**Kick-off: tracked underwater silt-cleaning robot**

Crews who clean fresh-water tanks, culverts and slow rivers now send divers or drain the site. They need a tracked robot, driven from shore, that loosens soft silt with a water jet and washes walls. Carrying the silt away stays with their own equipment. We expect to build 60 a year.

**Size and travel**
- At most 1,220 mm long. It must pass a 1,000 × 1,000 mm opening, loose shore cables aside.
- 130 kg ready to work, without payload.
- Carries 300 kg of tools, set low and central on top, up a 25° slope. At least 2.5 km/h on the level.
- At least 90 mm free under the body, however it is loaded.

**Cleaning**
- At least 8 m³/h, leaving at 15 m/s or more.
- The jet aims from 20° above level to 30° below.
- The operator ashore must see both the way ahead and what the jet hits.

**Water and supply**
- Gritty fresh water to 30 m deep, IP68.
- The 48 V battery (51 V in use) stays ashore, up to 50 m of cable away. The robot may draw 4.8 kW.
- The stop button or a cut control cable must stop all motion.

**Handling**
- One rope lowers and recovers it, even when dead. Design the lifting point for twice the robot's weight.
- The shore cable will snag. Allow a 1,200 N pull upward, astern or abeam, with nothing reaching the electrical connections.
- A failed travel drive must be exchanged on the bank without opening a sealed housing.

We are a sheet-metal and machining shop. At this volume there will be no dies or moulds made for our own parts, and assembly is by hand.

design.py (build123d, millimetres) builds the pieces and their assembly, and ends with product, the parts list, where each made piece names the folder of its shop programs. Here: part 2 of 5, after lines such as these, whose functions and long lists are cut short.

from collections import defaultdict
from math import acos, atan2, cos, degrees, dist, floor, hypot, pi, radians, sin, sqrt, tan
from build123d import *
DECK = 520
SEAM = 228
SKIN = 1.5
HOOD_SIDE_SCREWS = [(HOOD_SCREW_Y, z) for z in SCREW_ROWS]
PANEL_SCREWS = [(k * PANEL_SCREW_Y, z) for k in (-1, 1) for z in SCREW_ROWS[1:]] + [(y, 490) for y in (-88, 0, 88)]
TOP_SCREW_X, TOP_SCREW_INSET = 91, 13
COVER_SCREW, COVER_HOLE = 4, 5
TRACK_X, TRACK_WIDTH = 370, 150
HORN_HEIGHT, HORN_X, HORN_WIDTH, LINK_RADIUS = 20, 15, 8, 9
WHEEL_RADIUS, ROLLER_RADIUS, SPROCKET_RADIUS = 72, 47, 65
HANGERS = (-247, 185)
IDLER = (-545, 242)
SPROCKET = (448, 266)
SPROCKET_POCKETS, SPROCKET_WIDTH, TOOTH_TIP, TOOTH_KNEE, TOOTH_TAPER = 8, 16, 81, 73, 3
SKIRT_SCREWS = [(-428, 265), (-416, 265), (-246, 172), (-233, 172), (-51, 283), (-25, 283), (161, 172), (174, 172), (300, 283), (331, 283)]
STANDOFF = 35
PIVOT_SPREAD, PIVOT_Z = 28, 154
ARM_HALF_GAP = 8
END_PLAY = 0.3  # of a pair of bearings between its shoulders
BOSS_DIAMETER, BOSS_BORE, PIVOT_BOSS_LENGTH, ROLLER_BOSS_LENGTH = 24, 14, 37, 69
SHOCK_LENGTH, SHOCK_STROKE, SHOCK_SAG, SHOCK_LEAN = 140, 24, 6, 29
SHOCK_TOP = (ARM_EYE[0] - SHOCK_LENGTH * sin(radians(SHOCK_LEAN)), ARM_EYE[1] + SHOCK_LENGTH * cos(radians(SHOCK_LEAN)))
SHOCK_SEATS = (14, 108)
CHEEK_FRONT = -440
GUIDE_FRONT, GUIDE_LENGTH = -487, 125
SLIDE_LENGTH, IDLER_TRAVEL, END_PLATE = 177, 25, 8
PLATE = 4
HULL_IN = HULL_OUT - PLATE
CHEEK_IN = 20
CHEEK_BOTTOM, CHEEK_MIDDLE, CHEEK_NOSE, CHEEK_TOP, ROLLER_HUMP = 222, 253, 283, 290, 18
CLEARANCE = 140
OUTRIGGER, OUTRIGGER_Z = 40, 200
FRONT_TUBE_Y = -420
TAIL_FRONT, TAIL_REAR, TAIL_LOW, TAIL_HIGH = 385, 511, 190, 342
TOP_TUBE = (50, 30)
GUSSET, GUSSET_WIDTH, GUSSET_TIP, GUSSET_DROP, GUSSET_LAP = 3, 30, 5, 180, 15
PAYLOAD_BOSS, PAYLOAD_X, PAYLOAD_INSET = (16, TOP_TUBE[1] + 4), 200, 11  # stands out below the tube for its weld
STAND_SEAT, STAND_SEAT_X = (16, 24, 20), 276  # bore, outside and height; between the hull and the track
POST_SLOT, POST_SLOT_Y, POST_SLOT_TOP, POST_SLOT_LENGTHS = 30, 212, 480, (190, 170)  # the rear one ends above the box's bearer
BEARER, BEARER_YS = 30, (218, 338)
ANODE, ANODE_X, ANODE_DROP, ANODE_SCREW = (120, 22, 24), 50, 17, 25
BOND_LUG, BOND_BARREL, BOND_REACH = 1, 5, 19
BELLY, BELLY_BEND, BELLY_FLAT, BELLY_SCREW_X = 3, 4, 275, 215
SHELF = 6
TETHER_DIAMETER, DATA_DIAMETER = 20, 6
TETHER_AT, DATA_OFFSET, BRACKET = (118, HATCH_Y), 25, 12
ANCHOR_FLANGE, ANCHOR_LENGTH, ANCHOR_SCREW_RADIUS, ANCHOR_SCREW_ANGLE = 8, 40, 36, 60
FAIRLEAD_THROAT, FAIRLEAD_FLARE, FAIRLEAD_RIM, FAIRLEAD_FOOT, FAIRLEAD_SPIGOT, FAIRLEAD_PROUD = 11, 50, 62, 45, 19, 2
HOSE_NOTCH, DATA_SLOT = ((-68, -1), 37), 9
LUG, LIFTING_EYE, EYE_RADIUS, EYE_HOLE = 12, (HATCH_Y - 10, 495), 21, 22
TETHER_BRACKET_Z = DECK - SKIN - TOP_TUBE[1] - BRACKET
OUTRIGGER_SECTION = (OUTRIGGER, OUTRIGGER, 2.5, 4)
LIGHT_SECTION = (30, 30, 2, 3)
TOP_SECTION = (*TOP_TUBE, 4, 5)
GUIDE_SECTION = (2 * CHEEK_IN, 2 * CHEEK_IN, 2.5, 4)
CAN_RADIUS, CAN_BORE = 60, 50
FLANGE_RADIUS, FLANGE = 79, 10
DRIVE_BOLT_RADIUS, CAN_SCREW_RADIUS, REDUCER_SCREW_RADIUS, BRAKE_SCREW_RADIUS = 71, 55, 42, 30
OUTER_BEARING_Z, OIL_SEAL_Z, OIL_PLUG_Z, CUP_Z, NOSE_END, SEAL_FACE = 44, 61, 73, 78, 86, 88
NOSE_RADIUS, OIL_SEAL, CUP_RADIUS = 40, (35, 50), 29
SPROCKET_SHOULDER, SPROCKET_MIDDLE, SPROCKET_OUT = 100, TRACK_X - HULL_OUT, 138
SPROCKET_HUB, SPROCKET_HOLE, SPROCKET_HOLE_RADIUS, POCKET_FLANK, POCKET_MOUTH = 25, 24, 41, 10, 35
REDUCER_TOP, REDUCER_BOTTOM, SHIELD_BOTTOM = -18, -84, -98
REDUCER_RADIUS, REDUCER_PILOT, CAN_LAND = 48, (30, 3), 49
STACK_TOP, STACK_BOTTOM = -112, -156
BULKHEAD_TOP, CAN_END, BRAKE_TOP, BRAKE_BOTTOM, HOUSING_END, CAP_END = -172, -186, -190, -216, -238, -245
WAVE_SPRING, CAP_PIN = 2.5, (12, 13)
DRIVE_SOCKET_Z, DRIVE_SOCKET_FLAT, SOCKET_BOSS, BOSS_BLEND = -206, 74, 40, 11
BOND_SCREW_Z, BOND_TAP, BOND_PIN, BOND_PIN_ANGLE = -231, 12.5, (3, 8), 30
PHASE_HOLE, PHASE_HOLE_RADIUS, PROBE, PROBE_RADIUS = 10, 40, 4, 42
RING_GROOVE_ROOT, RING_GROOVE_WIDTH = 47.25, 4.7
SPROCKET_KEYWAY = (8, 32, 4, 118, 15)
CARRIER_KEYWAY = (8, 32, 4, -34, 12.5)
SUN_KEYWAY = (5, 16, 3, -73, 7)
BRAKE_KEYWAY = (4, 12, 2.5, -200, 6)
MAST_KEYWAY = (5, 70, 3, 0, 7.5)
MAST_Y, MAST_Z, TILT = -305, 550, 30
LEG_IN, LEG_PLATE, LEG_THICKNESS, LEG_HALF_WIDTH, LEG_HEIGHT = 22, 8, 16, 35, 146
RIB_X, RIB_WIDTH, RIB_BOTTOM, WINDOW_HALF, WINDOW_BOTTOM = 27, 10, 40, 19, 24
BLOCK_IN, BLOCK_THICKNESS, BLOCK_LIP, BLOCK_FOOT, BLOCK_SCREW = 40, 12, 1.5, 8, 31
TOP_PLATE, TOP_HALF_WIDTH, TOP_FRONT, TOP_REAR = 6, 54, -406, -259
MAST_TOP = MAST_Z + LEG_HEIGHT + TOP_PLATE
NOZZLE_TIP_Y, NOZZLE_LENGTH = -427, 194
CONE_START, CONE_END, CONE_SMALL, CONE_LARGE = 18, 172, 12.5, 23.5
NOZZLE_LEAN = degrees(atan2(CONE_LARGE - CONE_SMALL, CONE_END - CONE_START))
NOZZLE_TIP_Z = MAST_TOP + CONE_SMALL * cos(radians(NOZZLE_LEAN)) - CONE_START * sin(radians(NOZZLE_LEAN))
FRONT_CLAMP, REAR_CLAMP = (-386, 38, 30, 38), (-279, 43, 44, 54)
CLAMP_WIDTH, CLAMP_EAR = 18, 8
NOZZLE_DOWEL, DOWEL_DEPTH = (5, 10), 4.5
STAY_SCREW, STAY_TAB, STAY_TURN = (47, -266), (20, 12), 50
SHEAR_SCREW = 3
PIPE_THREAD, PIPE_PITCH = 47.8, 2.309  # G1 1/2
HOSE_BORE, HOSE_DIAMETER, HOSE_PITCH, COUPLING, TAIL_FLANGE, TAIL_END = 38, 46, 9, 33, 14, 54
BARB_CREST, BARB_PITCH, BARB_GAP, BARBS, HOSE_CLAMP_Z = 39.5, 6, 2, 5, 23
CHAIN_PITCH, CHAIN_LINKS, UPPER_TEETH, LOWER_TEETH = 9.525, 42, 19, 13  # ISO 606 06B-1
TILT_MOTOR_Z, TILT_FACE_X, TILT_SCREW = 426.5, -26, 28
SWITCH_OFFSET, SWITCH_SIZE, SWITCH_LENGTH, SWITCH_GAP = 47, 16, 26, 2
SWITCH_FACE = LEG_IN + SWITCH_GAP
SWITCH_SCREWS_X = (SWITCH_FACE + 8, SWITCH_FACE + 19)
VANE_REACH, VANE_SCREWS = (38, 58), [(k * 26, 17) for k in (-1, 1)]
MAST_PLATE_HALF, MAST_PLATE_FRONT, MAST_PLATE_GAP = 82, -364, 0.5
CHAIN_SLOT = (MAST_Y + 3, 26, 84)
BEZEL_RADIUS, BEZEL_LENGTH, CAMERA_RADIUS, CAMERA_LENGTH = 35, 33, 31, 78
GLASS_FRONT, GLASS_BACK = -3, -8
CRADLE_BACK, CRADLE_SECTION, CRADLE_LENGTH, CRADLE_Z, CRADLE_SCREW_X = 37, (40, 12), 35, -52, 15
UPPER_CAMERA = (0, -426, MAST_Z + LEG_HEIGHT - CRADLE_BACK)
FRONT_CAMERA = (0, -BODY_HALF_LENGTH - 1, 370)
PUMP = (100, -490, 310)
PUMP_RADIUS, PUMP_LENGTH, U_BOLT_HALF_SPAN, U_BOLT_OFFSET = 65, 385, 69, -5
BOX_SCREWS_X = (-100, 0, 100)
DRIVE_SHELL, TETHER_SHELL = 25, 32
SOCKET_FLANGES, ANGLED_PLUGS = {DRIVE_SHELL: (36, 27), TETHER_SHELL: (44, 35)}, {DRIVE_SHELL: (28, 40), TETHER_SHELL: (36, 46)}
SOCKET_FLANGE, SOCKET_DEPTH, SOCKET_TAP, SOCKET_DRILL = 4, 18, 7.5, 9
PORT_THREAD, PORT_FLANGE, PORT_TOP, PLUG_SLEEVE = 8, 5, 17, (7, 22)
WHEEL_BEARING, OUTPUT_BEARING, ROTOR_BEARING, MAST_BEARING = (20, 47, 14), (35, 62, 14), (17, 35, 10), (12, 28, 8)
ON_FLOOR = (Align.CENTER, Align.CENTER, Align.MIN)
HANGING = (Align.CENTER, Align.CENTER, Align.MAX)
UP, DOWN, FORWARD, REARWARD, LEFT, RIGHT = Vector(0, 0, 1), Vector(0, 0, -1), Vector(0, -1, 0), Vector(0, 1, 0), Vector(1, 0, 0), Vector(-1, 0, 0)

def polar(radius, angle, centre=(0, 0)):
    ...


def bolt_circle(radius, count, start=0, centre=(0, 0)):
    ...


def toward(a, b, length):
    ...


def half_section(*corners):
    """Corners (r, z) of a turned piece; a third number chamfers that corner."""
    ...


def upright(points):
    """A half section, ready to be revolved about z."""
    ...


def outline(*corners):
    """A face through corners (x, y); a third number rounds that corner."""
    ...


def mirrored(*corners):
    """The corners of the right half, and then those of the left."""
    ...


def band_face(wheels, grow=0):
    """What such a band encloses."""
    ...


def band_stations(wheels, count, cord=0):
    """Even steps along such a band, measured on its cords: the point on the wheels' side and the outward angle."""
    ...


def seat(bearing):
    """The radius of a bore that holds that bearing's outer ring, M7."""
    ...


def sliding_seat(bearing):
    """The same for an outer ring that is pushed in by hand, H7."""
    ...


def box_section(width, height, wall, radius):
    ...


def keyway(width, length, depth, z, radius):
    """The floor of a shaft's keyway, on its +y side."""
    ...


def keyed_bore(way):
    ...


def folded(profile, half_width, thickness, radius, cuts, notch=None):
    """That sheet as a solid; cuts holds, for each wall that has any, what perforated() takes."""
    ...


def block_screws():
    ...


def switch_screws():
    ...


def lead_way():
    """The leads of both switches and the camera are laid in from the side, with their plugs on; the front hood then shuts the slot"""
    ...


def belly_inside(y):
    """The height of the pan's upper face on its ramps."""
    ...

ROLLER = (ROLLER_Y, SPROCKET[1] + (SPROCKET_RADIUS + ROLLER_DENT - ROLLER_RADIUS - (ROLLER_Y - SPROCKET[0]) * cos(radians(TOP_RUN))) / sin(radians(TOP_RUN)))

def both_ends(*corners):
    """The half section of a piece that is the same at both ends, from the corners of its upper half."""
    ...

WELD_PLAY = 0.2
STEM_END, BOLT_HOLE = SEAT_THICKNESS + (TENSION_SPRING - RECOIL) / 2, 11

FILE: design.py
def make_shock_rod(seat):
    with BuildPart() as rod:
        revolve(upright(half_section((0, -68), (7.45, -68), (7.45, -74), (4, -74), (4, -SHOCK_SEATS[1]), (seat / 2, -SHOCK_SEATS[1]),
                                     (seat / 2, -SHOCK_SEATS[1] - 4, 1), (5.5, -SHOCK_SEATS[1] - 4), (5.5, 5 - SHOCK_LENGTH), (0, 5 - SHOCK_LENGTH))), Axis.Z)
        with Locations((0, 0, -SHOCK_LENGTH)):
            Cylinder(8.5, 2 * ARM_HALF_GAP - 0.6, rotation=(0, 90, 0))
            Cylinder(4.03, 2 * ARM_HALF_GAP, rotation=(0, 90, 0), mode=Mode.SUBTRACT)
    return rod.part


# ---------------------------------------------------------------- frame

def hull_taps():
    return PANEL_SCREWS + [(k * y, z) for k in (-1, 1) for y, z in HOOD_SIDE_SCREWS]


def outrigger_holes():
    with BuildSketch() as sketch:
        with Locations(*[(y, OUTRIGGER_Z) for y in HANGERS]):
            RectangleRounded(OUTRIGGER + 2 * WELD_PLAY, OUTRIGGER + 2 * WELD_PLAY, OUTRIGGER_SECTION[3])
    return sketch.sketch


def drive_outline(top, play=0):
    """A drive's brake housing along its axis: round, with a boss that reaches up to top."""
    half = SOCKET_BOSS / 2 + play
    with BuildSketch() as sketch:
        Circle(CAN_RADIUS + play)
        Rectangle(2 * half, top, align=(Align.CENTER, Align.MIN))
        fillet(sketch.vertices().group_by(Axis.Y)[-2], BOSS_BLEND - play)
        fillet(sketch.vertices().group_by(Axis.Y)[-1], 2)
    return sketch.sketch


def make_hull_plate():
    with BuildPart() as plate:
        with BuildSketch():
            add(outline((-448, belly_inside(448), 6), (-BELLY_FLAT, belly_inside(BELLY_FLAT)), (BELLY_FLAT, belly_inside(BELLY_FLAT)), (534, belly_inside(534), 6), (534, 360, 12), (490, 378, 20), (410, 378, 20),
                        (350, 330, 20), (295, 330, 20), (258, 367, 20), (258, DECK - 4, 3), (-258, DECK - 4, 3), (-258, 290, 30), (-315, 230, 30), (-448, 230, 6)))
            add(outline((-172, 185, 20), (145, 185, 20), (145, 235, 10), (172, 262, 10), (172, 470, 20), (-172, 470, 20)), mode=Mode.SUBTRACT)
            add(outline((230, 180, 12), (360, 185, 12), (335, 250, 12), (255, 250, 12)), mode=Mode.SUBTRACT)
            add(outrigger_holes(), mode=Mode.SUBTRACT)
            for k, length in zip((-1, 1), POST_SLOT_LENGTHS):
                with Locations((k * POST_SLOT_Y, POST_SLOT_TOP - length / 2)):
                    SlotOverall(length, POST_SLOT, 90, mode=Mode.SUBTRACT)
            with Locations(SPROCKET):
                add(drive_outline(DRIVE_SOCKET_FLAT + PORT_TOP + 2, 1.1), mode=Mode.SUBTRACT)  # passes the drive with its socket
                with PolarLocations(DRIVE_BOLT_RADIUS, 6):
                    Circle(4.5, mode=Mode.SUBTRACT)
        extrude(amount=PLATE)
        with Locations(*hull_taps()):
            Hole(COVER_SCREW / 2)
    return plate.part


def make_post_gusset():
    """Stands on the inside of a hull plate's post and laps the side of the top tube, whose underside is y = 0."""
    # Braces the frame against side loads from payload and tether
    with BuildPart() as gusset:
        with BuildSketch():
            add(outline((0, -GUSSET_DROP), (GUSSET_TIP, -GUSSET_DROP), (GUSSET_WIDTH, 0), (GUSSET_WIDTH, GUSSET_LAP), (0, GUSSET_LAP)))
        extrude(amount=GUSSET)
    return gusset.part


def arm_pins():
    """Where the arms' pivots and the shocks' upper pins pass the cheeks."""
    pivots = [(y + k * PIVOT_SPREAD, PIVOT_Z) for y in HANGERS for k in (-1, 1)]
    shocks = [(y + k * (PIVOT_SPREAD + SHOCK_TOP[0]), PIVOT_Z + SHOCK_TOP[1]) for y in HANGERS for k in (-1, 1)]
    return pivots, shocks


def cheek(pivot_hole, shock_hole):
    hangers = [corner for y in HANGERS for corner in ((y - 70, CHEEK_BOTTOM, 25), (y - 44, 168, 30), (y - 44, CLEARANCE, 12), (y + 44, CLEARANCE, 12), (y + 44, 168, 30), (y + 70, CHEEK_BOTTOM, 25))]
    with BuildSketch() as sketch:
        add(outline((CHEEK_FRONT, CHEEK_BOTTOM - 1, 3), (-358, CHEEK_BOTTOM - 1, 20), (-305, 195, 30), *hangers[1:], (345, CHEEK_BOTTOM, 8), (345, CHEEK_TOP, 8), (-62, CHEEK_TOP, 20), (-85, CHEEK_NOSE, 20),
                    (-375, CHEEK_NOSE, 20), (-395, 275, 20), (CHEEK_FRONT, 275, 5)))
        with Locations(ROLLER):
            Circle(ROLLER_HUMP)
        with Locations((-135, CHEEK_MIDDLE), (30, CHEEK_MIDDLE)):
            SlotOverall(90, 24, mode=Mode.SUBTRACT)
        with Locations((262, CHEEK_MIDDLE)):
            Circle(12, mode=Mode.SUBTRACT)
        for spots, diameter in (*zip(arm_pins(), (pivot_hole, shock_hole)), ([ROLLER], BOSS_DIAMETER + WELD_PLAY)):
            with Locations(*spots):
                Circle(diameter / 2, mode=Mode.SUBTRACT)
    return sketch.sketch


def make_inner_cheek():
    with BuildPart() as plate:
        with BuildSketch():
            add(cheek(10.5, 6.6))
            add(outrigger_holes(), mode=Mode.SUBTRACT)
        extrude(amount=PLATE)
    return plate.part


def make_outer_cheek():
    with BuildPart() as plate:
        with BuildSketch():
            add(cheek(12.2, 8.2))
            with Locations((IDLER[0] + SLIDE_LENGTH + IDLER_TRAVEL + END_PLATE, IDLER[1] + 3)):
                RectangleRounded(30, 40, 4, align=(Align.MIN, Align.CENTER), mode=Mode.SUBTRACT)  # for the spanner on the tension bolt and its nut
        extrude(amount=PLATE)
        with Locations(*SKIRT_SCREWS):
            Hole(COVER_SCREW / 2)
    return plate.part


def cut_tube(section, length, holes=()):
    """A box tube along z about its middle; holes (x, z, d, through) are drilled from its +y face, through one wall or both."""
    with BuildPart() as tube:
        extrude(box_section(*section), length / 2, both=True)
        for x, z, diameter, through in holes:
            with Locations(Plane((x, section[1] / 2, z), z_dir=(0, 1, 0))):
                Hole(diameter / 2, section[1] if through else section[2] + 1)
    return tube.part


OUTRIGGER_LENGTH, CROSS_LENGTH = 2 * (TRACK_X + CHEEK_IN), 2 * HULL_IN
# The lower cross tubes lie with their +y face down, so that their x points forward
CRUSH_TUBE, BELLY_POST, POST_TAP = (12, 1.5), 12, 10
U_BOLT_HOLES = [(-U_BOLT_OFFSET, PUMP[0] + k * U_BOLT_HALF_SPAN, CRUSH_TUBE[0] + WELD_PLAY, True) for k in (-1, 1)]
TOP_TAPS = [(i * TOP_SCREW_INSET, j * TOP_SCREW_X, COVER_SCREW, False) for i in (-1, 1) for j in (-1, 1)]
PAYLOAD_HOLES = [(PAYLOAD_INSET, k * PAYLOAD_X, PAYLOAD_BOSS[0] + WELD_PLAY, True) for k in (-1, 1)]


def make_front_outrigger():
    return cut_tube(OUTRIGGER_SECTION, OUTRIGGER_LENGTH, U_BOLT_HOLES)


def make_rear_outrigger():
    return cut_tube(OUTRIGGER_SECTION, OUTRIGGER_LENGTH)


def make_front_tube():
    return cut_tube(OUTRIGGER_SECTION, CROSS_LENGTH, U_BOLT_HOLES)


def make_crush_tube():
    return make_ring(CRUSH_TUBE[0] - 2 * CRUSH_TUBE[1], CRUSH_TUBE[0], OUTRIGGER)


def make_belly_post():
    with BuildPart() as post:
        Cylinder(BELLY_POST / 2, STANDOFF, align=HANGING)
        Hole(COVER_SCREW / 2, POST_TAP)
        Hole(1.65, POST_TAP + 3)
    return post.part


def make_top_tube():
    return cut_tube(TOP_SECTION, CROSS_LENGTH, TOP_TAPS + PAYLOAD_HOLES)


def make_payload_boss():
    return make_ring(10, *PAYLOAD_BOSS)  # M10 right through, so that grit falls out


def make_stand_seat():
    """Takes the pin of a locking stand."""
    return make_ring(*STAND_SEAT)


def make_tail_tube():
    return cut_tube(LIGHT_SECTION, CROSS_LENGTH)


def make_cheek_spacer():
    return cut_tube(LIGHT_SECTION, 2 * CHEEK_IN)


def make_idler_guide():
    return cut_tube(GUIDE_SECTION, GUIDE_LENGTH)


BEARER_WALL, BEARER_HOLE_Y = 3, 17
ANODE_SCREWS_X = [ANODE_X + k * ANODE_SCREW for k in (-1, 1)]


def make_box_bearer():
    with BuildPart() as bearer:
        extrude(outline((0, 0), (BEARER, 0), (BEARER, BEARER_WALL), (BEARER_WALL, BEARER_WALL), (BEARER_WALL, BEARER), (0, BEARER)), CROSS_LENGTH / 2, both=True)
        with Locations(*[Plane((BEARER_HOLE_Y, 0, z), z_dir=(0, -1, 0)) for z in BOX_SCREWS_X]):
            Hole(2.75)
        with Locations(*[Plane((0, ANODE_DROP, -x), z_dir=(-1, 0, 0)) for x in ANODE_SCREWS_X]):
            Hole(3.3)
    return bearer.part


def make_anode():
    """Lies on z = 0."""
    with BuildPart() as anode:
        Box(*ANODE, align=ON_FLOOR)
        chamfer(anode.edges().group_by(Axis.Z)[-1], 3)
        with GridLocations(2 * ANODE_SCREW, 0, 2, 1):
            Hole(3.3)
    return anode.part


def make_bond_lug():
    """Its eye lies on z = 0, and its barrel points along x."""
    with BuildPart() as lug:
        Cylinder(6, BOND_LUG, align=ON_FLOOR)
        Box(10, BOND_BARREL - 1, BOND_LUG, align=(Align.MIN, Align.CENTER, Align.MIN))
        with Locations(Plane((BOND_REACH, 0, BOND_BARREL / 2 + 0.2), z_dir=LEFT)):
            Cylinder(BOND_BARREL / 2, BOND_REACH - 8, align=HANGING)
        Hole(3.2)
    return lug.part


def make_guide_end():
    with BuildPart() as plate:
        with BuildSketch():
            RectangleRounded(2 * CHEEK_IN, 2 * CHEEK_IN, 2)
            Circle(BOLT_HOLE / 2, mode=Mode.SUBTRACT)
        extrude(amount=END_PLATE)
    return plate.part


def make_drive_support():
    """Stands on the tail tubes between the drives, and carries their inner ends. It takes nine tenths of the overhung track pull off the hull plates."""
    half = LIGHT_SECTION[0] / 2
    front, rear, low, high = TAIL_FRONT + half, TAIL_REAR - half, TAIL_LOW + half, TAIL_HIGH - half
    with BuildPart() as support:
        with BuildSketch():
            add(outline((front, TAIL_LOW - half), (rear, TAIL_LOW - half), (rear, low), (TAIL_REAR + half, low), (TAIL_REAR + half, high), (rear, high), (rear, TAIL_HIGH + half),
                        (rear - 8, TAIL_HIGH + half), (TAIL_FRONT - half, low + 10), (TAIL_FRONT - half, low), (front, low)))
            add(outline((415, 195, 6), (480, 195, 6), (480, 222, 8), (506, 222, 6), (506, 310, 6)), mode=Mode.SUBTRACT)
            with Locations(SPROCKET):
                Circle(BOSS_DIAMETER + 2)
                Circle((BOSS_DIAMETER + WELD_PLAY) / 2, mode=Mode.SUBTRACT)
        extrude(amount=PLATE)
    return support.part


def shelf_taps():
    return [(*spot, 5) for spot in block_screws()] + [(*spot, 3) for spot in switch_screws()]


def make_mast_shelf():
    rear = -SEAM - TOP_TUBE[0] / 2
    with BuildPart() as shelf:
        with BuildSketch():
            add(outline(*mirrored((MAST_PLATE_HALF + 7, MAST_PLATE_FRONT - 7, 10), (MAST_PLATE_HALF + 7, rear))))
            with Locations((0, CHAIN_SLOT[0])):
                SlotOverall(CHAIN_SLOT[2], CHAIN_SLOT[1], 90, mode=Mode.SUBTRACT)
            add(lead_way(), mode=Mode.SUBTRACT)
        extrude(amount=SHELF)
        for x, y, diameter in shelf_taps():
            with Locations((x, y)):
                Hole(diameter / 2)
    return shelf.part


def make_tilt_hanger():
    """The gearmotor's shaft is the origin; the slots tension the chain."""
    top = DECK - SKIN - SHELF - TILT_MOTOR_Z
    with BuildPart() as hanger:
        with BuildSketch():
            add(outline((-42, -44, 8), (42, -44, 8), (42, 30), (48, top), (-48, top), (-42, 30)))
            SlotCenterToCenter(8, 22, 90, mode=Mode.SUBTRACT)
            with GridLocations(2 * TILT_SCREW, 2 * TILT_SCREW, 2, 2):
                SlotCenterToCenter(8, 6.6, 90, mode=Mode.SUBTRACT)
        extrude(amount=PLATE)
    return hanger.part


FRAME_TOP = OUTRIGGER_Z + OUTRIGGER / 2


def make_pump_saddle():
    with BuildPart() as saddle:
        with BuildSketch():
            add(outline((-52, FRAME_TOP - PUMP[2]), (52, FRAME_TOP - PUMP[2]), (52, -46, 3), (-52, -46, 3)))
            Circle(PUMP_RADIUS, mode=Mode.SUBTRACT)
        extrude(amount=PLATE)
    return saddle.part


ANCHOR_SCREWS = [polar(ANCHOR_SCREW_RADIUS, k * ANCHOR_SCREW_ANGLE) for k in (-1, 1)]


def make_tether_bracket():
    """About the tether. A hook, so that the cables go in with their plugs on; the anchor bears on it from below, and the fairlead from above."""
    rear = SEAM + TOP_TUBE[0] / 2 - 8 - TETHER_AT[1]
    with BuildPart() as bracket:
        with BuildSketch():
            add(outline((-24, -43, 6), (FAIRLEAD_FOOT, -43, 20), (FAIRLEAD_FOOT, rear, 4), (-24, rear, 4)))
            with Locations((-FAIRLEAD_FOOT / 2, 0)):
                SlotCenterToCenter(FAIRLEAD_FOOT, 2 * FAIRLEAD_SPIGOT + 0.6, mode=Mode.SUBTRACT)
            with Locations(*ANCHOR_SCREWS):
                Circle(3.3, mode=Mode.SUBTRACT)
        extrude(amount=BRACKET)
    return bracket.part


def make_tether_anchor():
    """Cast on both cables, with the tether's aramid braid potted in it. It hangs from z = 0."""
    data = (-DATA_OFFSET, 0)
    with BuildPart() as anchor:
        extrude(band_face([(*spot, 11) for spot in (data, *ANCHOR_SCREWS)]), ANCHOR_FLANGE, dir=DOWN)
        extrude(band_face([(0, 0, 17), (*data, 8)]), ANCHOR_LENGTH, dir=DOWN)
        for spot, diameter in (((0, 0), TETHER_DIAMETER), (data, DATA_DIAMETER), *[(spot, 6.6) for spot in ANCHOR_SCREWS]):
            with Locations(spot):
                Hole(diameter / 2)
    return anchor.part


FAIRLEAD_TOP, FAIRLEAD_END, FAIRLEAD_TAP = DECK + FAIRLEAD_PROUD - TETHER_BRACKET_Z - BRACKET, 0.5 - BRACKET, 16.5
FAIRLEAD_CREST = FAIRLEAD_THROAT + FAIRLEAD_FLARE
# From the throat, round the outside, to the crest
FAIRLEAD_SECTION = half_section(
    (FAIRLEAD_CREST - sqrt(FAIRLEAD_FLARE ** 2 - (FAIRLEAD_END - FAIRLEAD_TOP + FAIRLEAD_FLARE) ** 2), FAIRLEAD_END), (FAIRLEAD_SPIGOT, FAIRLEAD_END, 1), (FAIRLEAD_SPIGOT, 0), (FAIRLEAD_FOOT, 0),
    (FAIRLEAD_RIM, FAIRLEAD_RIM - FAIRLEAD_FOOT), (FAIRLEAD_RIM, FAIRLEAD_TOP - 1), (FAIRLEAD_CREST, FAIRLEAD_TOP))


def fairlead_cuts():
    """A notch for the hose, and beside it a slot in which the thin cable lies below the tether's reach."""
    with BuildSketch() as notch:
        with Locations(HOSE_NOTCH[0]):
            Circle(HOSE_NOTCH[1])
    with BuildSketch() as slot:
        SlotCenterPoint((-DATA_OFFSET - DATA_SLOT, 0), (-DATA_OFFSET, 0), DATA_SLOT)
    return [notch.sketch, slot.sketch]


def make_fairlead():
    """A bell mouth that stands on the bracket, at z = 0. It turns a level pull down to the anchor on three diameters, and holds the tether above the deck.
    It is threaded on before the tether's plugs are moulded"""
    with BuildPart() as fairlead:
        with BuildSketch(Plane.XZ):
            with BuildLine():
                Polyline(*FAIRLEAD_SECTION)
                RadiusArc(FAIRLEAD_SECTION[0], FAIRLEAD_SECTION[-1], FAIRLEAD_FLARE)
            make_face()
        revolve(axis=Axis.Z)
        for cut in fairlead_cuts():
            extrude(cut, FAIRLEAD_TOP, mode=Mode.SUBTRACT)
        with Locations(*[Plane(spot, z_dir=DOWN) for spot in ANCHOR_SCREWS]):
            Hole(3, FAIRLEAD_TAP)
            Hole(2.5, FAIRLEAD_TAP + 2)
    return fairlead.part


def make_lifting_lug():
    """Under the hatch. The rope that lowers and recovers the robot is shackled here."""
    face, under = SEAM - TOP_TUBE[0] / 2, DECK - SKIN - TOP_TUBE[1]
    top = LIFTING_EYE[1] + EYE_RADIUS
    with BuildPart() as lug:
        with BuildSketch():
            add(outline((LIFTING_EYE[0], under - 2), (face, TETHER_BRACKET_Z), (face + 42, TETHER_BRACKET_Z + 4, 3), (face + 42, under), (face, under), (face, top), (LIFTING_EYE[0], top - 2)))
            with Locations(LIFTING_EYE):
                Circle(EYE_RADIUS)
                Circle(EYE_HOLE / 2, mode=Mode.SUBTRACT)
        extrude(amount=LUG)
    return lug.part


STAND_TOP, STAND_Y = FRONT_CAMERA[2] - CRADLE_BACK, FRONT_TUBE_Y - OUTRIGGER / 2
STAND_PROFILE = [(STAND_Y, OUTRIGGER_Z - 12), (STAND_Y, STAND_TOP), (FRONT_CAMERA[1] + BEZEL_LENGTH + 1, STAND_TOP)]
STAND, STAND_HALF_WIDTH, STAND_BEND = 6, 30, 12
STAND_SCREW_Y = FRONT_CAMERA[1] - CRADLE_Z


def make_camera_stand():
    with BuildPart() as stand:
        add(folded(STAND_PROFILE, STAND_HALF_WIDTH, STAND, STAND_BEND, {}))
        with Locations(*[Plane((k * CRADLE_SCREW_X, STAND_SCREW_Y, STAND_TOP - STAND), z_dir=(0, 0, -1)) for k in (-1, 1)]):
            CounterSinkHole(2.25, 4.48, STAND, 90)
    return stand.part


# ---------------------------------------------------------------- track drive

def spigot(shoulder, way):
    """Corners of a spigot that enters a bore of 100 with an O-ring 94 x 3.5, from its shoulder to its tip."""
    fit, groove = CAN_BORE - 0.05, shoulder + way * 4
    return [(fit, shoulder), (fit, groove), (RING_GROOVE_ROOT, groove), (RING_GROOVE_ROOT, groove + way * RING_GROOVE_WIDTH),
            (fit, groove + way * RING_GROOVE_WIDTH), (fit, shoulder + way * 14, 0.8)]


# A spring pin across each joint of the housing clocks it, and bonds its two sides through bare holes
BOND_PIN_AT, BOND_PIN_DEPTH = polar(CAN_SCREW_RADIUS, BOND_PIN_ANGLE), BOND_PIN[1] / 2 + 0.5


def pin_seats(*faces):
    """Each face is its height, and the way that it looks."""
    return [Plane((*BOND_PIN_AT, z), z_dir=(0, 0, way)) for z, way in faces]


NOSE_PINS, CAN_PINS, HOUSING_PINS, CAP_PINS = pin_seats((-PLATE, -1)), pin_seats((-PLATE, 1), (CAN_END, -1)), pin_seats((CAN_END, 1), (HOUSING_END, -1)), pin_seats((HOUSING_END, 1))
# From inside: both output bearings, a lip seal, the oil chamber with its plug, and the cup of the face seal
NOSE_SHOULDER = OUTER_BEARING_Z + OUTPUT_BEARING[2] + END_PLAY
NOSE_SECTION = half_section(
    (sliding_seat(OUTPUT_BEARING), REDUCER_TOP, 0.8), (sliding_seat(OUTPUT_BEARING), NOSE_SHOULDER), (27, NOSE_SHOULDER), (27, OIL_SEAL_Z - 2), (21, OIL_SEAL_Z - 2), (21, OIL_SEAL_Z),
    (OIL_SEAL[1] / 2, OIL_SEAL_Z), (OIL_SEAL[1] / 2, CUP_Z, 0.8), (CUP_RADIUS, CUP_Z), (CUP_RADIUS, NOSE_END, 0.8), (NOSE_RADIUS, NOSE_END, 2), (NOSE_RADIUS, FLANGE + 3), (NOSE_RADIUS + 3, FLANGE),
    (FLANGE_RADIUS, FLANGE, 1), (FLANGE_RADIUS, 0, 0.5), (CAN_RADIUS + 0.9, 0), (CAN_RADIUS + 0.9, -PLATE, 0.8), *spigot(-PLATE, -1))
OIL_PLUG, OIL_PORT = 8, Plane((0, NOSE_RADIUS, OIL_PLUG_Z), z_dir=(0, 1, 0))  # M8 x 1
NOSE_TAP = 18


def make_drive_nose():
    with BuildPart() as nose:
        revolve(upright(NOSE_SECTION), Axis.Z)
        with PolarLocations(DRIVE_BOLT_RADIUS, 6):
            Hole(4.5)
        with PolarLocations(CAN_SCREW_RADIUS, 6):
            Hole(2.75)
        with Locations(*[Plane((*spot, REDUCER_TOP), z_dir=(0, 0, -1)) for spot in bolt_circle(REDUCER_SCREW_RADIUS, 4, 45)]):
            Hole(3, NOSE_TAP)
            Hole(2.5, NOSE_TAP + 3)
        with Locations(OIL_PORT):
            Hole(OIL_PLUG / 2, NOSE_RADIUS - OIL_SEAL[1] / 2 + 2)
        with Locations(*NOSE_PINS):
            Hole(BOND_PIN[0] / 2, BOND_PIN_DEPTH)
    return nose.part


# The stator is pushed in from the brake's end, up to the land
CAN_SECTION = half_section(
    (CAN_BORE, -PLATE, 1), (CAN_RADIUS, -PLATE, 0.5), (CAN_RADIUS, -26), (54, -38), (54, CAN_END + 34),
    (CAN_RADIUS, CAN_END + 22), (CAN_RADIUS, CAN_END, 0.5), (CAN_BORE, CAN_END, 1),
    (CAN_BORE, STACK_TOP), (CAN_LAND, STACK_TOP), (CAN_LAND, REDUCER_TOP - 4), (CAN_BORE, REDUCER_TOP - 2))
CAN_TAP = 14

def make_motor_can():
    with BuildPart() as can:
        revolve(upright(CAN_SECTION), Axis.Z)
        with Locations(*[Plane((*spot, z), z_dir=(0, 0, way)) for z, way in ((-PLATE, 1), (CAN_END, -1)) for spot in bolt_circle(CAN_SCREW_RADIUS, 6)]):
            Hole(2.5, CAN_TAP)
            Hole(2.1, CAN_TAP + 3)
        with Locations(*CAN_PINS):
            Hole(BOND_PIN[0] / 2, BOND_PIN_DEPTH)
    return can.part


# Its pilot centres it in the reducer; its rim is clear of the can
PILOT_TOP = REDUCER_BOTTOM + REDUCER_PILOT[1]
SHIELD_SECTION = half_section(
    (14, PILOT_TOP), (REDUCER_PILOT[0] - 0.015, PILOT_TOP, 0.6), (REDUCER_PILOT[0] - 0.015, REDUCER_BOTTOM), (REDUCER_RADIUS, REDUCER_BOTTOM, 0.5), (REDUCER_RADIUS, REDUCER_BOTTOM - 8, 0.8), (27, REDUCER_BOTTOM - 8),
    (25, SHIELD_BOTTOM), (sliding_seat(ROTOR_BEARING), SHIELD_BOTTOM, 0.5), (sliding_seat(ROTOR_BEARING), SHIELD_BOTTOM + ROTOR_BEARING[2]), (14, SHIELD_BOTTOM + ROTOR_BEARING[2]))


def make_bearing_shield():
    with BuildPart() as shield:
        revolve(upright(SHIELD_SECTION), Axis.Z)
        with PolarLocations(REDUCER_SCREW_RADIUS, 4, 45):
            Hole(3.3, 100)
    return shield.part


# The rear bearing floats on a wave spring, which takes up 0.8 of length either way
SPRING_FLOOR = BULKHEAD_TOP - ROTOR_BEARING[2] - WAVE_SPRING
BOSS_REACH = DRIVE_SOCKET_FLAT + 3
BRAKE_HOUSING_SECTION = half_section(
    (13, BRAKE_TOP), (CAN_BORE, BRAKE_TOP), (CAN_BORE, HOUSING_END, 1), (BOSS_REACH, HOUSING_END), (BOSS_REACH, CAN_END),
    *spigot(CAN_END, 1), (sliding_seat(ROTOR_BEARING), BULKHEAD_TOP, 0.5), (sliding_seat(ROTOR_BEARING), SPRING_FLOOR), (13, SPRING_FLOOR))
DRIVE_PORT = Plane((0, DRIVE_SOCKET_FLAT, DRIVE_SOCKET_Z), x_dir=(0, 0, 1), z_dir=(0, 1, 0))
BOND_SEAT = DRIVE_PORT.shift_origin((0, DRIVE_SOCKET_FLAT, BOND_SCREW_Z))


def socket_screws(d):
    return [(i * SOCKET_FLANGES[d][1] / 2, j * SOCKET_FLANGES[d][1] / 2) for i in (-1, 1) for j in (-1, 1)]


def make_brake_housing():
    """The boss holds the socket's contacts 21 off the brake, which is room for the phase leads to turn."""
    with BuildPart() as housing:
        revolve(upright(BRAKE_HOUSING_SECTION), Axis.Z)
        extrude(drive_outline(DRIVE_SOCKET_FLAT), HOUSING_END, mode=Mode.INTERSECT)
        with Locations((0, 0, BULKHEAD_TOP)):
            with PolarLocations(CAN_SCREW_RADIUS, 6):
                Hole(2.75, 70)
            with PolarLocations(BRAKE_SCREW_RADIUS, 3, 30 + 120):
                Hole(2, 20)
            for y, diameter in ((PHASE_HOLE_RADIUS, PHASE_HOLE), (-PROBE_RADIUS, PROBE)):
                with Locations((0, y)):
                    Hole(diameter / 2, 20)
        with Locations(DRIVE_PORT):
            CounterSinkHole(DRIVE_SHELL / 2, DRIVE_SHELL / 2 + 0.5, DRIVE_SOCKET_FLAT - CAN_BORE + 3, 90)
            with Locations(*socket_screws(DRIVE_SHELL)):
                Hole(1.5, SOCKET_TAP)
                Hole(1.25, SOCKET_DRILL)
        with Locations(BOND_SEAT):
            Hole(3, BOND_TAP)
            Hole(2.5, BOND_TAP + 3)
        with Locations(*HOUSING_PINS):
            Hole(BOND_PIN[0] / 2, BOND_PIN_DEPTH)
    return housing.part


def make_drive_probe():
    """Its tip reaches through the bulkhead, to the lowest place of the can."""
    with BuildPart() as probe:
        Cylinder(PROBE / 2 - 0.05, BULKHEAD_TOP - BRAKE_TOP + 2, align=ON_FLOOR)
        Cylinder(PROBE, 5, align=HANGING)
    return probe.part


# The pin rests in a bush of the drive support
PIN_END = CAP_END - CAP_PIN[1]
END_CAP_SECTION = half_section(
    (0, PIN_END), (CAP_PIN[0] / 2 - 0.02, PIN_END, 1.5), (CAP_PIN[0] / 2 - 0.02, CAP_END, 0.8), (CAN_RADIUS, CAP_END, 1), (CAN_RADIUS, HOUSING_END, 0.5),
    *spigot(HOUSING_END, 1), (43, HOUSING_END + 14, 0.5), (43, HOUSING_END), (0, HOUSING_END))


def make_end_cap():
    with BuildPart() as cap:
        revolve(upright(END_CAP_SECTION), Axis.Z)
        with Locations((0, 0, HOUSING_END)), PolarLocations(CAN_SCREW_RADIUS, 6):
            Hole(2.75, 10)
        with Locations(*CAP_PINS):
            Hole(BOND_PIN[0] / 2, BOND_PIN_DEPTH)
    return cap.part


SHAFT_END, SHAFT_TAP = SPROCKET_OUT - 1, 24
# Seats for two 6007 bearings (k5), both seals, the reducer's carrier and the sprocket
OUTPUT_SHAFT_SECTION = half_section(
    (0, -52), (12.49, -52, 1), (12.49, -14), (17.505, -14, 0.8), (17.505, 0), (20.5, 0, 0.3), (20.5, OUTER_BEARING_Z, 0.3), (17.505, OUTER_BEARING_Z),
    (17.505, OIL_SEAL_Z - 2), (17.48, OIL_SEAL_Z), (17.48, SPROCKET_SHOULDER, 0.8), (14.99, SPROCKET_SHOULDER), (14.99, SHAFT_END, 1), (0, SHAFT_END))


def make_output_shaft():
    with BuildPart() as shaft:
        revolve(upright(OUTPUT_SHAFT_SECTION), Axis.Z)
        for way in (SPROCKET_KEYWAY, CARRIER_KEYWAY):
            extrude(keyway(*way), 5, mode=Mode.SUBTRACT)
        with Locations((0, 0, SHAFT_END)):
            Hole(5, SHAFT_TAP)
            Hole(4.25, SHAFT_TAP + 4)
    return shaft.part


ROTOR_SHAFT_ENDS = (-62, -228)
ROTOR_SHAFT_SECTION = half_section(
    (0, ROTOR_SHAFT_ENDS[0]), (6.99, ROTOR_SHAFT_ENDS[0], 0.8), (6.99, REDUCER_BOTTOM - 1), (8.504, REDUCER_BOTTOM - 1, 0.5), (8.504, SHIELD_BOTTOM), (10.5, SHIELD_BOTTOM, 0.3),
    (10.5, STACK_TOP + 1), (11.98, STACK_TOP + 1, 0.5), (11.98, STACK_BOTTOM), (14, STACK_BOTTOM, 0.3), (14, STACK_BOTTOM - 6, 0.5), (10.5, STACK_BOTTOM - 6),
    (10.5, BULKHEAD_TOP, 0.3), (8.504, BULKHEAD_TOP), (8.504, BULKHEAD_TOP - 12, 0.5), (5.99, BULKHEAD_TOP - 12), (5.99, BRAKE_BOTTOM - 2, 0.5), (3.99, BRAKE_BOTTOM - 2),
    (3.99, ROTOR_SHAFT_ENDS[1], 0.5), (0, ROTOR_SHAFT_ENDS[1]))


def make_rotor_shaft():
    with BuildPart() as shaft:
        revolve(upright(ROTOR_SHAFT_SECTION), Axis.Z)
        for way in (SUN_KEYWAY, BRAKE_KEYWAY):
            extrude(keyway(*way), 4, mode=Mode.SUBTRACT)
    return shaft.part


RIM_IN, RIM_OUT = (SPROCKET_MIDDLE + k * SPROCKET_WIDTH / 2 for k in (-1, 1))


def sprocket_section(stock=0):
    """The teeth taper to find their pockets in the track. A link must rise 25 to pass one."""
    bore = SPROCKET_KEYWAY[4] - stock
    return half_section((bore, SPROCKET_SHOULDER, 0.5 + stock), (SPROCKET_HUB, SPROCKET_SHOULDER, 0.5), (SPROCKET_HUB, RIM_IN), (TOOTH_KNEE, RIM_IN), (TOOTH_TIP, RIM_IN + TOOTH_TAPER),
                        (TOOTH_TIP, RIM_OUT - TOOTH_TAPER), (TOOTH_KNEE, RIM_OUT), (SPROCKET_HUB, RIM_OUT, 1), (SPROCKET_HUB, SPROCKET_OUT, 1), (bore, SPROCKET_OUT, 0.5 + stock))


def sprocket_pocket():
    """A link lies on its floor, with 1 of play each way. The flanks are so steep that friction alone keeps it in, and open out above the knee to let it enter."""
    def flank(radius):
        return LINK_RADIUS + 1 + (radius - SPROCKET_RADIUS) * tan(radians(POCKET_FLANK))

    root, beyond = SPROCKET_RADIUS - LINK_RADIUS, TOOTH_TIP + 2 * LINK_RADIUS
    half = [(root, flank(root), LINK_RADIUS), (TOOTH_KNEE, flank(TOOTH_KNEE), 12), (beyond, flank(TOOTH_KNEE) + (beyond - TOOTH_KNEE) * tan(radians(POCKET_MOUTH)))]
    return outline(*[(x, -y, *radius) for x, y, *radius in half], *half[::-1])


def sprocket_pockets():
    """A pocket for each drive link; the key lies under a tooth."""
    with BuildSketch() as sketch:
        with PolarLocations(0, SPROCKET_POCKETS, 180 / SPROCKET_POCKETS):
            add(sprocket_pocket())
    return sketch.sketch


def make_sprocket():
    with BuildPart() as sprocket:
        revolve(upright(sprocket_section()), Axis.Z)
        with Locations((0, 0, RIM_OUT)), PolarLocations(SPROCKET_HOLE_RADIUS, SPROCKET_POCKETS):
            Hole(SPROCKET_HOLE / 2, SPROCKET_WIDTH)
        extrude(sprocket_pockets(), SPROCKET_OUT, mode=Mode.SUBTRACT)
        extrude(keyed_bore(SPROCKET_KEYWAY), SPROCKET_OUT, mode=Mode.SUBTRACT)
    return sprocket.part


END_WASHER = 6


def make_end_washer():
    return make_ring(11, 44, END_WASHER)


def make_seal_cup():
    with BuildPart() as cup:
        revolve(upright([(21, CUP_Z), (CUP_RADIUS + 0.5, CUP_Z), (CUP_RADIUS + 0.5, NOSE_END), (26, NOSE_END), (26, CUP_Z + 2), (21, CUP_Z + 2)]), Axis.Z)
    return cup.part


SEAL_RING = 4


def make_seal_bellows():
    """Grips the shaft, and presses the turning ring on its seat; the spring is moulded in."""
    start, grip = SEAL_FACE + SEAL_RING, OIL_SEAL[0] / 2 - 0.7
    with BuildPart() as bellows:
        revolve(upright([(20, start), (26, start), (26, start + 2), (23, start + 3.5), (23, start + 4.5), (26, start + 6), (26, SPROCKET_SHOULDER - 0.5), (25.5, SPROCKET_SHOULDER),
                         (grip, SPROCKET_SHOULDER), (grip, start + 3), (20, start + 3)]), Axis.Z)
    return bellows.part


def make_reducer_case():
    with BuildPart() as case:
        revolve(upright([(27, -14), (30.98, -14), (30.98, REDUCER_TOP), (REDUCER_RADIUS, REDUCER_TOP), (REDUCER_RADIUS, REDUCER_BOTTOM),
                         (REDUCER_PILOT[0], REDUCER_BOTTOM), (REDUCER_PILOT[0], PILOT_TOP + 0.5), (13, PILOT_TOP + 0.5), (13, -78), (35, -78), (35, -24), (24.05, -24), (24.05, -17), (27, -17)]), Axis.Z)
        with PolarLocations(REDUCER_SCREW_RADIUS, 4, 45):
            Hole(3.3, 100)
    return case.part


def make_reducer_carrier():
    with BuildPart() as carrier:
        revolve(upright([(0, -17), (24, -17), (24, -24.1), (34.5, -24.1), (34.5, -77.9), (12.05, -77.9), (12.05, -56), (0, -56)]), Axis.Z)
        extrude(keyed_bore(CARRIER_KEYWAY), -54, mode=Mode.SUBTRACT)
    return carrier.part


def make_reducer_sun():
    with BuildPart() as sun:
        revolve(upright([(0, -56.1), (12, -56.1), (12, REDUCER_BOTTOM - 1), (0, REDUCER_BOTTOM - 1)]), Axis.Z)
        extrude(Pos(0, 0, -60) * keyed_bore(SUN_KEYWAY), -30, mode=Mode.SUBTRACT)
    return sun.part


def make_stator():
    with BuildPart() as stator:
        revolve(upright(half_section((30, STACK_TOP), (32, STACK_TOP), (32, STACK_TOP + 11, 3), (46, STACK_TOP + 11, 3), (46, STACK_TOP), (CAN_BORE - 0.02, STACK_TOP),
                                     (CAN_BORE - 0.02, STACK_BOTTOM), (46, STACK_BOTTOM), (46, STACK_BOTTOM - 11, 3), (32, STACK_BOTTOM - 11, 3), (32, STACK_BOTTOM), (30, STACK_BOTTOM))), Axis.Z)
        with Locations((0, 0, STACK_TOP)), PolarLocations(30, 12):
            Box(3, 2.5, STACK_TOP - STACK_BOTTOM, align=HANGING, mode=Mode.SUBTRACT)  # slot openings
    return stator.part


def make_rotor():
    with BuildPart() as rotor:
        revolve(upright([(12, STACK_TOP), (29.4, STACK_TOP), (29.4, STACK_BOTTOM), (12, STACK_BOTTOM)]), Axis.Z)
        with Locations((0, 0, STACK_TOP)), PolarLocations(29.4, 10):
            Box(6, 2, STACK_TOP - STACK_BOTTOM, align=HANGING, mode=Mode.SUBTRACT)  # gaps between the magnets
    return rotor.part


ENCODER_SCREW_RADIUS, ENCODER_HEIGHT = 19, 5


def make_brake_body():
    with BuildPart() as brake:
        revolve(upright(half_section((12, BRAKE_TOP), (35, BRAKE_TOP), (35, BRAKE_BOTTOM, 1), (8, BRAKE_BOTTOM), (8, -208), (12, -208), (12, -198.2), (26, -198.2), (26, -193), (12, -193))), Axis.Z)
        with Locations((0, 0, BRAKE_TOP)), PolarLocations(BRAKE_SCREW_RADIUS, 3, 30 + 120):
            Hole(2.25, 30)
        with Locations((0, 0, BRAKE_BOTTOM)), PolarLocations(ENCODER_SCREW_RADIUS, 2):
            Cylinder(1.5, 8, align=ON_FLOOR, mode=Mode.SUBTRACT)
    return brake.part


def make_brake_disc():
    with BuildPart() as disc:
        revolve(upright([(0, -193.1), (25, -193.1), (25, -198.1), (11, -198.1), (11, -207), (0, -207)]), Axis.Z)
        extrude(keyed_bore(BRAKE_KEYWAY), BRAKE_BOTTOM, mode=Mode.SUBTRACT)
    return disc.part


def make_encoder_head():
    with BuildPart() as head:
        revolve(upright([(9, BRAKE_BOTTOM), (23, BRAKE_BOTTOM), (23, BRAKE_BOTTOM - ENCODER_HEIGHT), (15, BRAKE_BOTTOM - ENCODER_HEIGHT), (15, BRAKE_BOTTOM - 14), (9, BRAKE_BOTTOM - 14)]), Axis.Z)
        with Locations((0, 0, BRAKE_BOTTOM)), PolarLocations(ENCODER_SCREW_RADIUS, 2):
            Hole(1.7, ENCODER_HEIGHT)
    return head.part


# ---------------------------------------------------------------- mast, nozzle and cameras

def leg_outline():
    return outline(*mirrored((0, -29, 25), (LEG_HALF_WIDTH, -12, 2), (LEG_HALF_WIDTH, LEG_HEIGHT - 14, 8), (44, LEG_HEIGHT - 4), (44, LEG_HEIGHT))[:-1])


def leg_window():
    return outline(*mirrored((WINDOW_HALF, WINDOW_BOTTOM, 7), (WINDOW_HALF, LEG_HEIGHT - 12, 7)))


def leg_ribs():
    """What stands above the leg's web: a rib on each bar, the flange that joins them, and the boss."""
    inner, outer, flange = RIB_X - RIB_WIDTH / 2, RIB_X + RIB_WIDTH / 2, LEG_HEIGHT - 6
    with BuildSketch() as sketch:
        add(outline(*mirrored((inner, flange, 6), (inner, RIB_BOTTOM, 3), (outer, RIB_BOTTOM, 3), (outer, flange, 6), (60, flange), (60, LEG_HEIGHT + 5))))
        add(leg_outline(), mode=Mode.INTERSECT)
        Circle(17)
    return sketch.sketch


LEG_TAP = 13


def make_tilt_vane():
    """At each end of the tilt one ear covers half the sensing face of a switch; five degrees on, the legs' corners stop on the mast plate"""
    edge = TILT - degrees(atan2(MAST_Z - DECK - SWITCH_SIZE / 2, SWITCH_OFFSET))
    inner, outer = (polar(reach, edge) for reach in VANE_REACH)
    with BuildPart() as vane:
        with BuildSketch():
            add(outline(*mirrored((31, 11, 3), (*inner, 2), (*outer, 2), (53, WINDOW_BOTTOM - 1, 4))))
            with Locations(*VANE_SCREWS):
                Circle(2.25, mode=Mode.SUBTRACT)
        extrude(amount=SKIN)
    return vane.part


def make_mast_leg():
    with BuildPart() as leg:
        extrude(leg_outline(), LEG_PLATE)
        extrude(leg_ribs(), LEG_THICKNESS)
        extrude(leg_window(), LEG_THICKNESS, mode=Mode.SUBTRACT)
        extrude(keyed_bore(MAST_KEYWAY), LEG_THICKNESS, mode=Mode.SUBTRACT)
        with Locations(*[Plane((k * RIB_X, LEG_HEIGHT, LEG_PLATE), z_dir=(0, 1, 0)) for k in (-1, 1)]):
            Hole(2.5, LEG_TAP)
            Hole(2.1, LEG_TAP + 3)
        with Locations(*VANE_SCREWS):
            Hole(2)
        with Locations(Plane((0, 0, LEG_PLATE / 2), z_dir=(0, -1, 0))):
            Cylinder(2, 30, align=ON_FLOOR, mode=Mode.SUBTRACT)  # M4 for the set screw
    return leg.part


def block_outline():
    base = DECK - MAST_Z
    return outline(*mirrored((38, base), (38, base + BLOCK_FOOT, 1), (22, base + BLOCK_FOOT, 4.5), (22, 21, 18)))


BLOCK_WINDOW = 24


def make_bearing_block():
    with BuildPart() as block:
        extrude(block_outline(), BLOCK_THICKNESS)
        Hole(BLOCK_WINDOW / 2)
        Cylinder(seat(MAST_BEARING), BLOCK_THICKNESS - BLOCK_LIP, align=ON_FLOOR, mode=Mode.SUBTRACT)  # 6001
        with Locations(*[Plane((k * BLOCK_SCREW, 0, BLOCK_THICKNESS / 2), z_dir=(0, 1, 0)) for k in (-1, 1)]):
            Hole(2.75, MAST_Z - DECK)
    return block.part


JOURNAL = BLOCK_IN + BLOCK_THICKNESS - BLOCK_LIP - MAST_BEARING[2]
MAST_SHAFT_SECTION = both_ends((0, JOURNAL + 8), (6.005, JOURNAL + 8, 0.8), (6.005, JOURNAL), (7.49, JOURNAL, 0.4))


def make_mast_shaft():
    with BuildPart() as shaft:
        revolve(upright(MAST_SHAFT_SECTION), Axis.Z)
        extrude(keyway(*MAST_KEYWAY), 4, mode=Mode.SUBTRACT)
    return shaft.part


LEG_SCREWS = [(i * (LEG_IN + LEG_PLATE), MAST_Y + j * RIB_X) for i in (-1, 1) for j in (-1, 1)]
CRADLE_SCREWS = [(k * CRADLE_SCREW_X, UPPER_CAMERA[1] - CRADLE_Z) for k in (-1, 1)]
CLAMP_SCREWS = [(k * half, y) for y, half, _, _ in (FRONT_CLAMP, REAR_CLAMP) for k in (-1, 1)]


def make_top_plate():
    with BuildPart() as plate:
        extrude(outline(*[(i * TOP_HALF_WIDTH, y, 3) for i, y in ((-1, TOP_FRONT), (1, TOP_FRONT), (1, TOP_REAR), (-1, TOP_REAR))]), TOP_PLATE)
        with Locations((0, 0, TOP_PLATE)):
            with Locations(*LEG_SCREWS):
                CounterSinkHole(2.75, 5.6, TOP_PLATE, 90)
            with Locations(*CRADLE_SCREWS):
                CounterSinkHole(2.25, 4.48, TOP_PLATE, 90)
            with Locations(*CLAMP_SCREWS):
                Hole(3)
            with Locations((0, MAST_Y)):
                Hole(NOZZLE_DOWEL[0] / 2)
            with Locations(STAY_SCREW):
                Hole(SHEAR_SCREW / 2)
    return plate.part


def make_stay_tab():
    """About its screw; the stay wire is looped through its other eye.
    The screw is of nylon, and is the weak link: if the wire fouls, it shears at 200 N, which is 31 N m on the tilt drive"""
    spacing, width = STAY_TAB
    with BuildPart() as tab:
        with BuildSketch():
            SlotCenterPoint((spacing / 2, 0), (0, 0), width)
            Circle(SHEAR_SCREW / 2 + 0.2, mode=Mode.SUBTRACT)
            with Locations((spacing, 0)):
                Circle(COVER_HOLE / 2, mode=Mode.SUBTRACT)
        extrude(amount=SKIN)
    return tab.part


NOZZLE_PLACE = Plane((0, NOZZLE_TIP_Y, NOZZLE_TIP_Z), x_dir=(1, 0, 0), z_dir=(0, *polar(1, NOZZLE_LEAN))).location
DRILL_CONE = tan(radians(20))
# The bore narrows in drilled steps to a jet of 13
NOZZLE_SECTION = half_section(
    (6.5, 0, 0.5), (10, 0, 1), (10, 10), (13.5, 10, 1), (13.5, CONE_START - 1), (CONE_SMALL, CONE_START), (CONE_LARGE, CONE_END), (COUPLING, CONE_END, 2), (COUPLING, NOZZLE_LENGTH, 1),
    (PIPE_THREAD / 2, NOZZLE_LENGTH), (PIPE_THREAD / 2, NOZZLE_LENGTH - 14), (24.2, NOZZLE_LENGTH - 14), (24.2, NOZZLE_LENGTH - 18), (15, NOZZLE_LENGTH - 18), (15, 140), (12.5, 130),
    (12.5, 90), (9, 90 - 3.5 * DRILL_CONE), (9, 50), (6.5, 50 - 2.5 * DRILL_CONE))


# A dowel in the top plate takes the jet's reaction and the hose's twist
DOWEL_SEAT = Plane(NOZZLE_PLACE.inverse() * Pos(0, MAST_Y, MAST_TOP) * Rot(180, 0, 0))


def make_nozzle():
    with BuildPart() as nozzle:
        revolve(upright(NOZZLE_SECTION), Axis.Z)
        with Locations(DOWEL_SEAT):
            Hole(NOZZLE_DOWEL[0] / 2 + 0.1, DOWEL_DEPTH)
    return nozzle.part


# The barbs stand 1.5 over the hose's bore, with their square backs to the flange; the first two lie under the clamp
BARB_BACKS = [HOSE_CLAMP_Z + (k - 0.5) * BARB_PITCH for k in range(BARBS)]


def hose_tail_section(stock=0):
    """stock: what is left in the corner behind each barb."""
    shank, crest = HOSE_BORE / 2, BARB_CREST / 2
    barbs = [corner for z in BARB_BACKS for corner in ((shank, z - stock), (crest, z), (crest, z + 0.5), (shank, z + BARB_PITCH - BARB_GAP))]
    return half_section((15, -16, 0.5), (PIPE_THREAD / 2, -16, 1.5), (PIPE_THREAD / 2, -4), (22, -4), (22, 0), (COUPLING, 0, 1), (COUPLING, TAIL_FLANGE, 2), (shank, TAIL_FLANGE),
                        *barbs, (shank - 1, TAIL_END), (15, TAIL_END, 0.5))


def make_hose_tail():
    with BuildPart() as tail:
        revolve(upright(hose_tail_section()), Axis.Z)
    return tail.part


def clamp_outline(half, ear, crown):
    return outline((-half - 7, ear - CLAMP_EAR), (half + 7, ear - CLAMP_EAR), (half + 7, ear, 1), (half - 9, ear, 6), (11, crown, 12), (-11, crown, 12), (9 - half, ear, 6), (-half - 7, ear, 1))


def nozzle_cone(y):
    """The nozzle's outside, as the clamp at y sees it."""
    return Pos(0, -y, -MAST_TOP) * NOZZLE_PLACE * Pos(0, 0, CONE_START) * Solid.make_cone(CONE_SMALL, CONE_LARGE, CONE_END - CONE_START)


def nozzle_clamp(y, half, ear, crown):
    """A bridge that two screws, set to 1 N m with thread lock, draw down on the nozzle's cone; it stands about its own middle on the top plate."""
    with BuildPart() as clamp:
        with BuildSketch(Plane.XZ):
            add(clamp_outline(half, ear, crown))
        extrude(amount=CLAMP_WIDTH / 2, both=True)
        add(nozzle_cone(y), mode=Mode.SUBTRACT)
        with GridLocations(2 * half, 0, 2, 1):
            Hole(3.3, crown)
    return clamp.part


def make_front_clamp():
    return nozzle_clamp(*FRONT_CLAMP)


def make_rear_clamp():
    return nozzle_clamp(*REAR_CLAMP)


def pitch_radius(teeth):
    return CHAIN_PITCH / 2 / sin(pi / teeth)


# In the robot's y and z, from the mast's axis
CHAIN_WHEELS = [(0, 0, pitch_radius(UPPER_TEETH)), (0, TILT_MOTOR_Z - MAST_Z, pitch_radius(LOWER_TEETH))]
CHAIN_PINS = band_stations(CHAIN_WHEELS, CHAIN_LINKS)


def make_chain():
    pins = [point for point, _ in CHAIN_PINS]
    with BuildPart() as chain:
        with Locations(*pins):
            Cylinder(3.175, 5.8)
            Cylinder(1.64, 13.4)
        for first, inside in ((0, 2.9), (1, 4.4)):
            with BuildSketch(Plane.XY.offset(inside), Plane.XY.offset(-inside - 1.3)):
                for k in range(first, CHAIN_LINKS, 2):
                    SlotCenterPoint(toward(pins[k - 1], pins[k], dist(pins[k - 1], pins[k]) / 2), pins[k], 8.2)
            extrude(amount=1.3)
    return chain.part


def chain_sprocket(teeth, phase, hub, length, way):
    """Teeth about z = 0, the hub above them, a keyway and a tapped hole for the set screw."""
    radius = pitch_radius(teeth)
    with BuildPart() as sprocket:
        with BuildSketch():
            Circle(radius + 2.8)
            with PolarLocations(radius, teeth, phase):
                add(band_face([(0, 0, 3.3), (4, 0, 4.9)]), mode=Mode.SUBTRACT)
        extrude(amount=2.65, both=True)
        Cylinder(hub / 2, length, align=ON_FLOOR)
        extrude(keyed_bore(way), length, both=True, mode=Mode.SUBTRACT)
        with Locations(Plane((0, 0, length - 6), z_dir=(0, -1, 0))):
            Cylinder(2, hub, align=ON_FLOOR, mode=Mode.SUBTRACT)
    return sprocket.part


TILT_KEYWAY = (5, 16, 3, 7, 7)
UPPER_HUB, LOWER_HUB = (42, 20), (28, 17)


def make_upper_sprocket():
    return chain_sprocket(UPPER_TEETH, CHAIN_PINS[4][1], *UPPER_HUB, MAST_KEYWAY)


def make_lower_sprocket():
    # It faces the other way
    lowest = min(CHAIN_PINS, key=lambda pin: pin[0][1])
    return chain_sprocket(LOWER_TEETH, 180 - lowest[1], *LOWER_HUB, TILT_KEYWAY)


TILT_MOTOR_END = (-160, -27, 53)


def make_tilt_motor_case():
    # About the sprocket's middle, with z into the case and x forward
    face = -TILT_FACE_X
    with BuildPart() as case:
        with BuildSketch(Plane.XY.offset(face)):
            with Locations((0, -8)):
                RectangleRounded(78, 94, 10)
        extrude(amount=54)
        with Locations(Plane((-38, *TILT_MOTOR_END[1:]), z_dir=(-1, 0, 0))):
            Cylinder(26, 110, align=ON_FLOOR)
            Cylinder(7, -38 - TILT_MOTOR_END[0], align=ON_FLOOR)
        with Locations((0, 0, face)):
            Cylinder(7.03, 6, align=ON_FLOOR, mode=Mode.SUBTRACT)
            with GridLocations(2 * TILT_SCREW, 2 * TILT_SCREW, 2, 2):
                Cylinder(3, 12, align=ON_FLOOR, mode=Mode.SUBTRACT)
        with Locations((0, 0, face + 6)):
            Cylinder(22.1, 36, align=ON_FLOOR, mode=Mode.SUBTRACT)
    return case.part


def make_tilt_motor_shaft():
    face = -TILT_FACE_X
    with BuildPart() as shaft:
        revolve(upright(half_section((0, -5), (6.99, -5, 0.5), (6.99, face + 6.05), (22, face + 6.05), (22, face + 41.95), (0, face + 41.95))), Axis.Z)
        extrude(keyway(*TILT_KEYWAY), 4, mode=Mode.SUBTRACT)
    return shaft.part


SWITCH_END = SWITCH_FACE + SWITCH_LENGTH


def make_limit_switch():
    with BuildPart() as switch:
        with Locations((SWITCH_END - SWITCH_LENGTH / 2, 0, 0)):
            Box(SWITCH_LENGTH, SWITCH_SIZE, SWITCH_SIZE, align=ON_FLOOR)
        chamfer(switch.edges().group_by(Axis.Z)[-1], 1)
        with Locations((SWITCH_END + 3, 0, SWITCH_SIZE / 2)):
            Cylinder(3.5, 8, rotation=(0, 90, 0))
        with Locations(*[(x, 0, SWITCH_SIZE) for x in SWITCH_SCREWS_X]):
            CounterBoreHole(1.7, 3, 3)
    return switch.part


CAMERA_THREAD = 60  # M60 x 1.5
BEZEL_SECTION = half_section(
    (27, 0, 1), (BEZEL_RADIUS, 0, 1.5), (BEZEL_RADIUS, -BEZEL_LENGTH, 0.8), (CAMERA_THREAD / 2, -BEZEL_LENGTH), (CAMERA_THREAD / 2, -10), (30.25, -10), (30.25, -6.5),
    (29.2, -6.5), (29.2, GLASS_FRONT), (27, GLASS_FRONT))
# The glass lies on its O-ring, which the water presses against the rim; the rim limits the squeeze to a quarter
CAMERA_FLOOR, CAMERA_RIM, CAMERA_REBATE = 8 - CAMERA_LENGTH, GLASS_BACK - 0.2, GLASS_BACK - 1.7
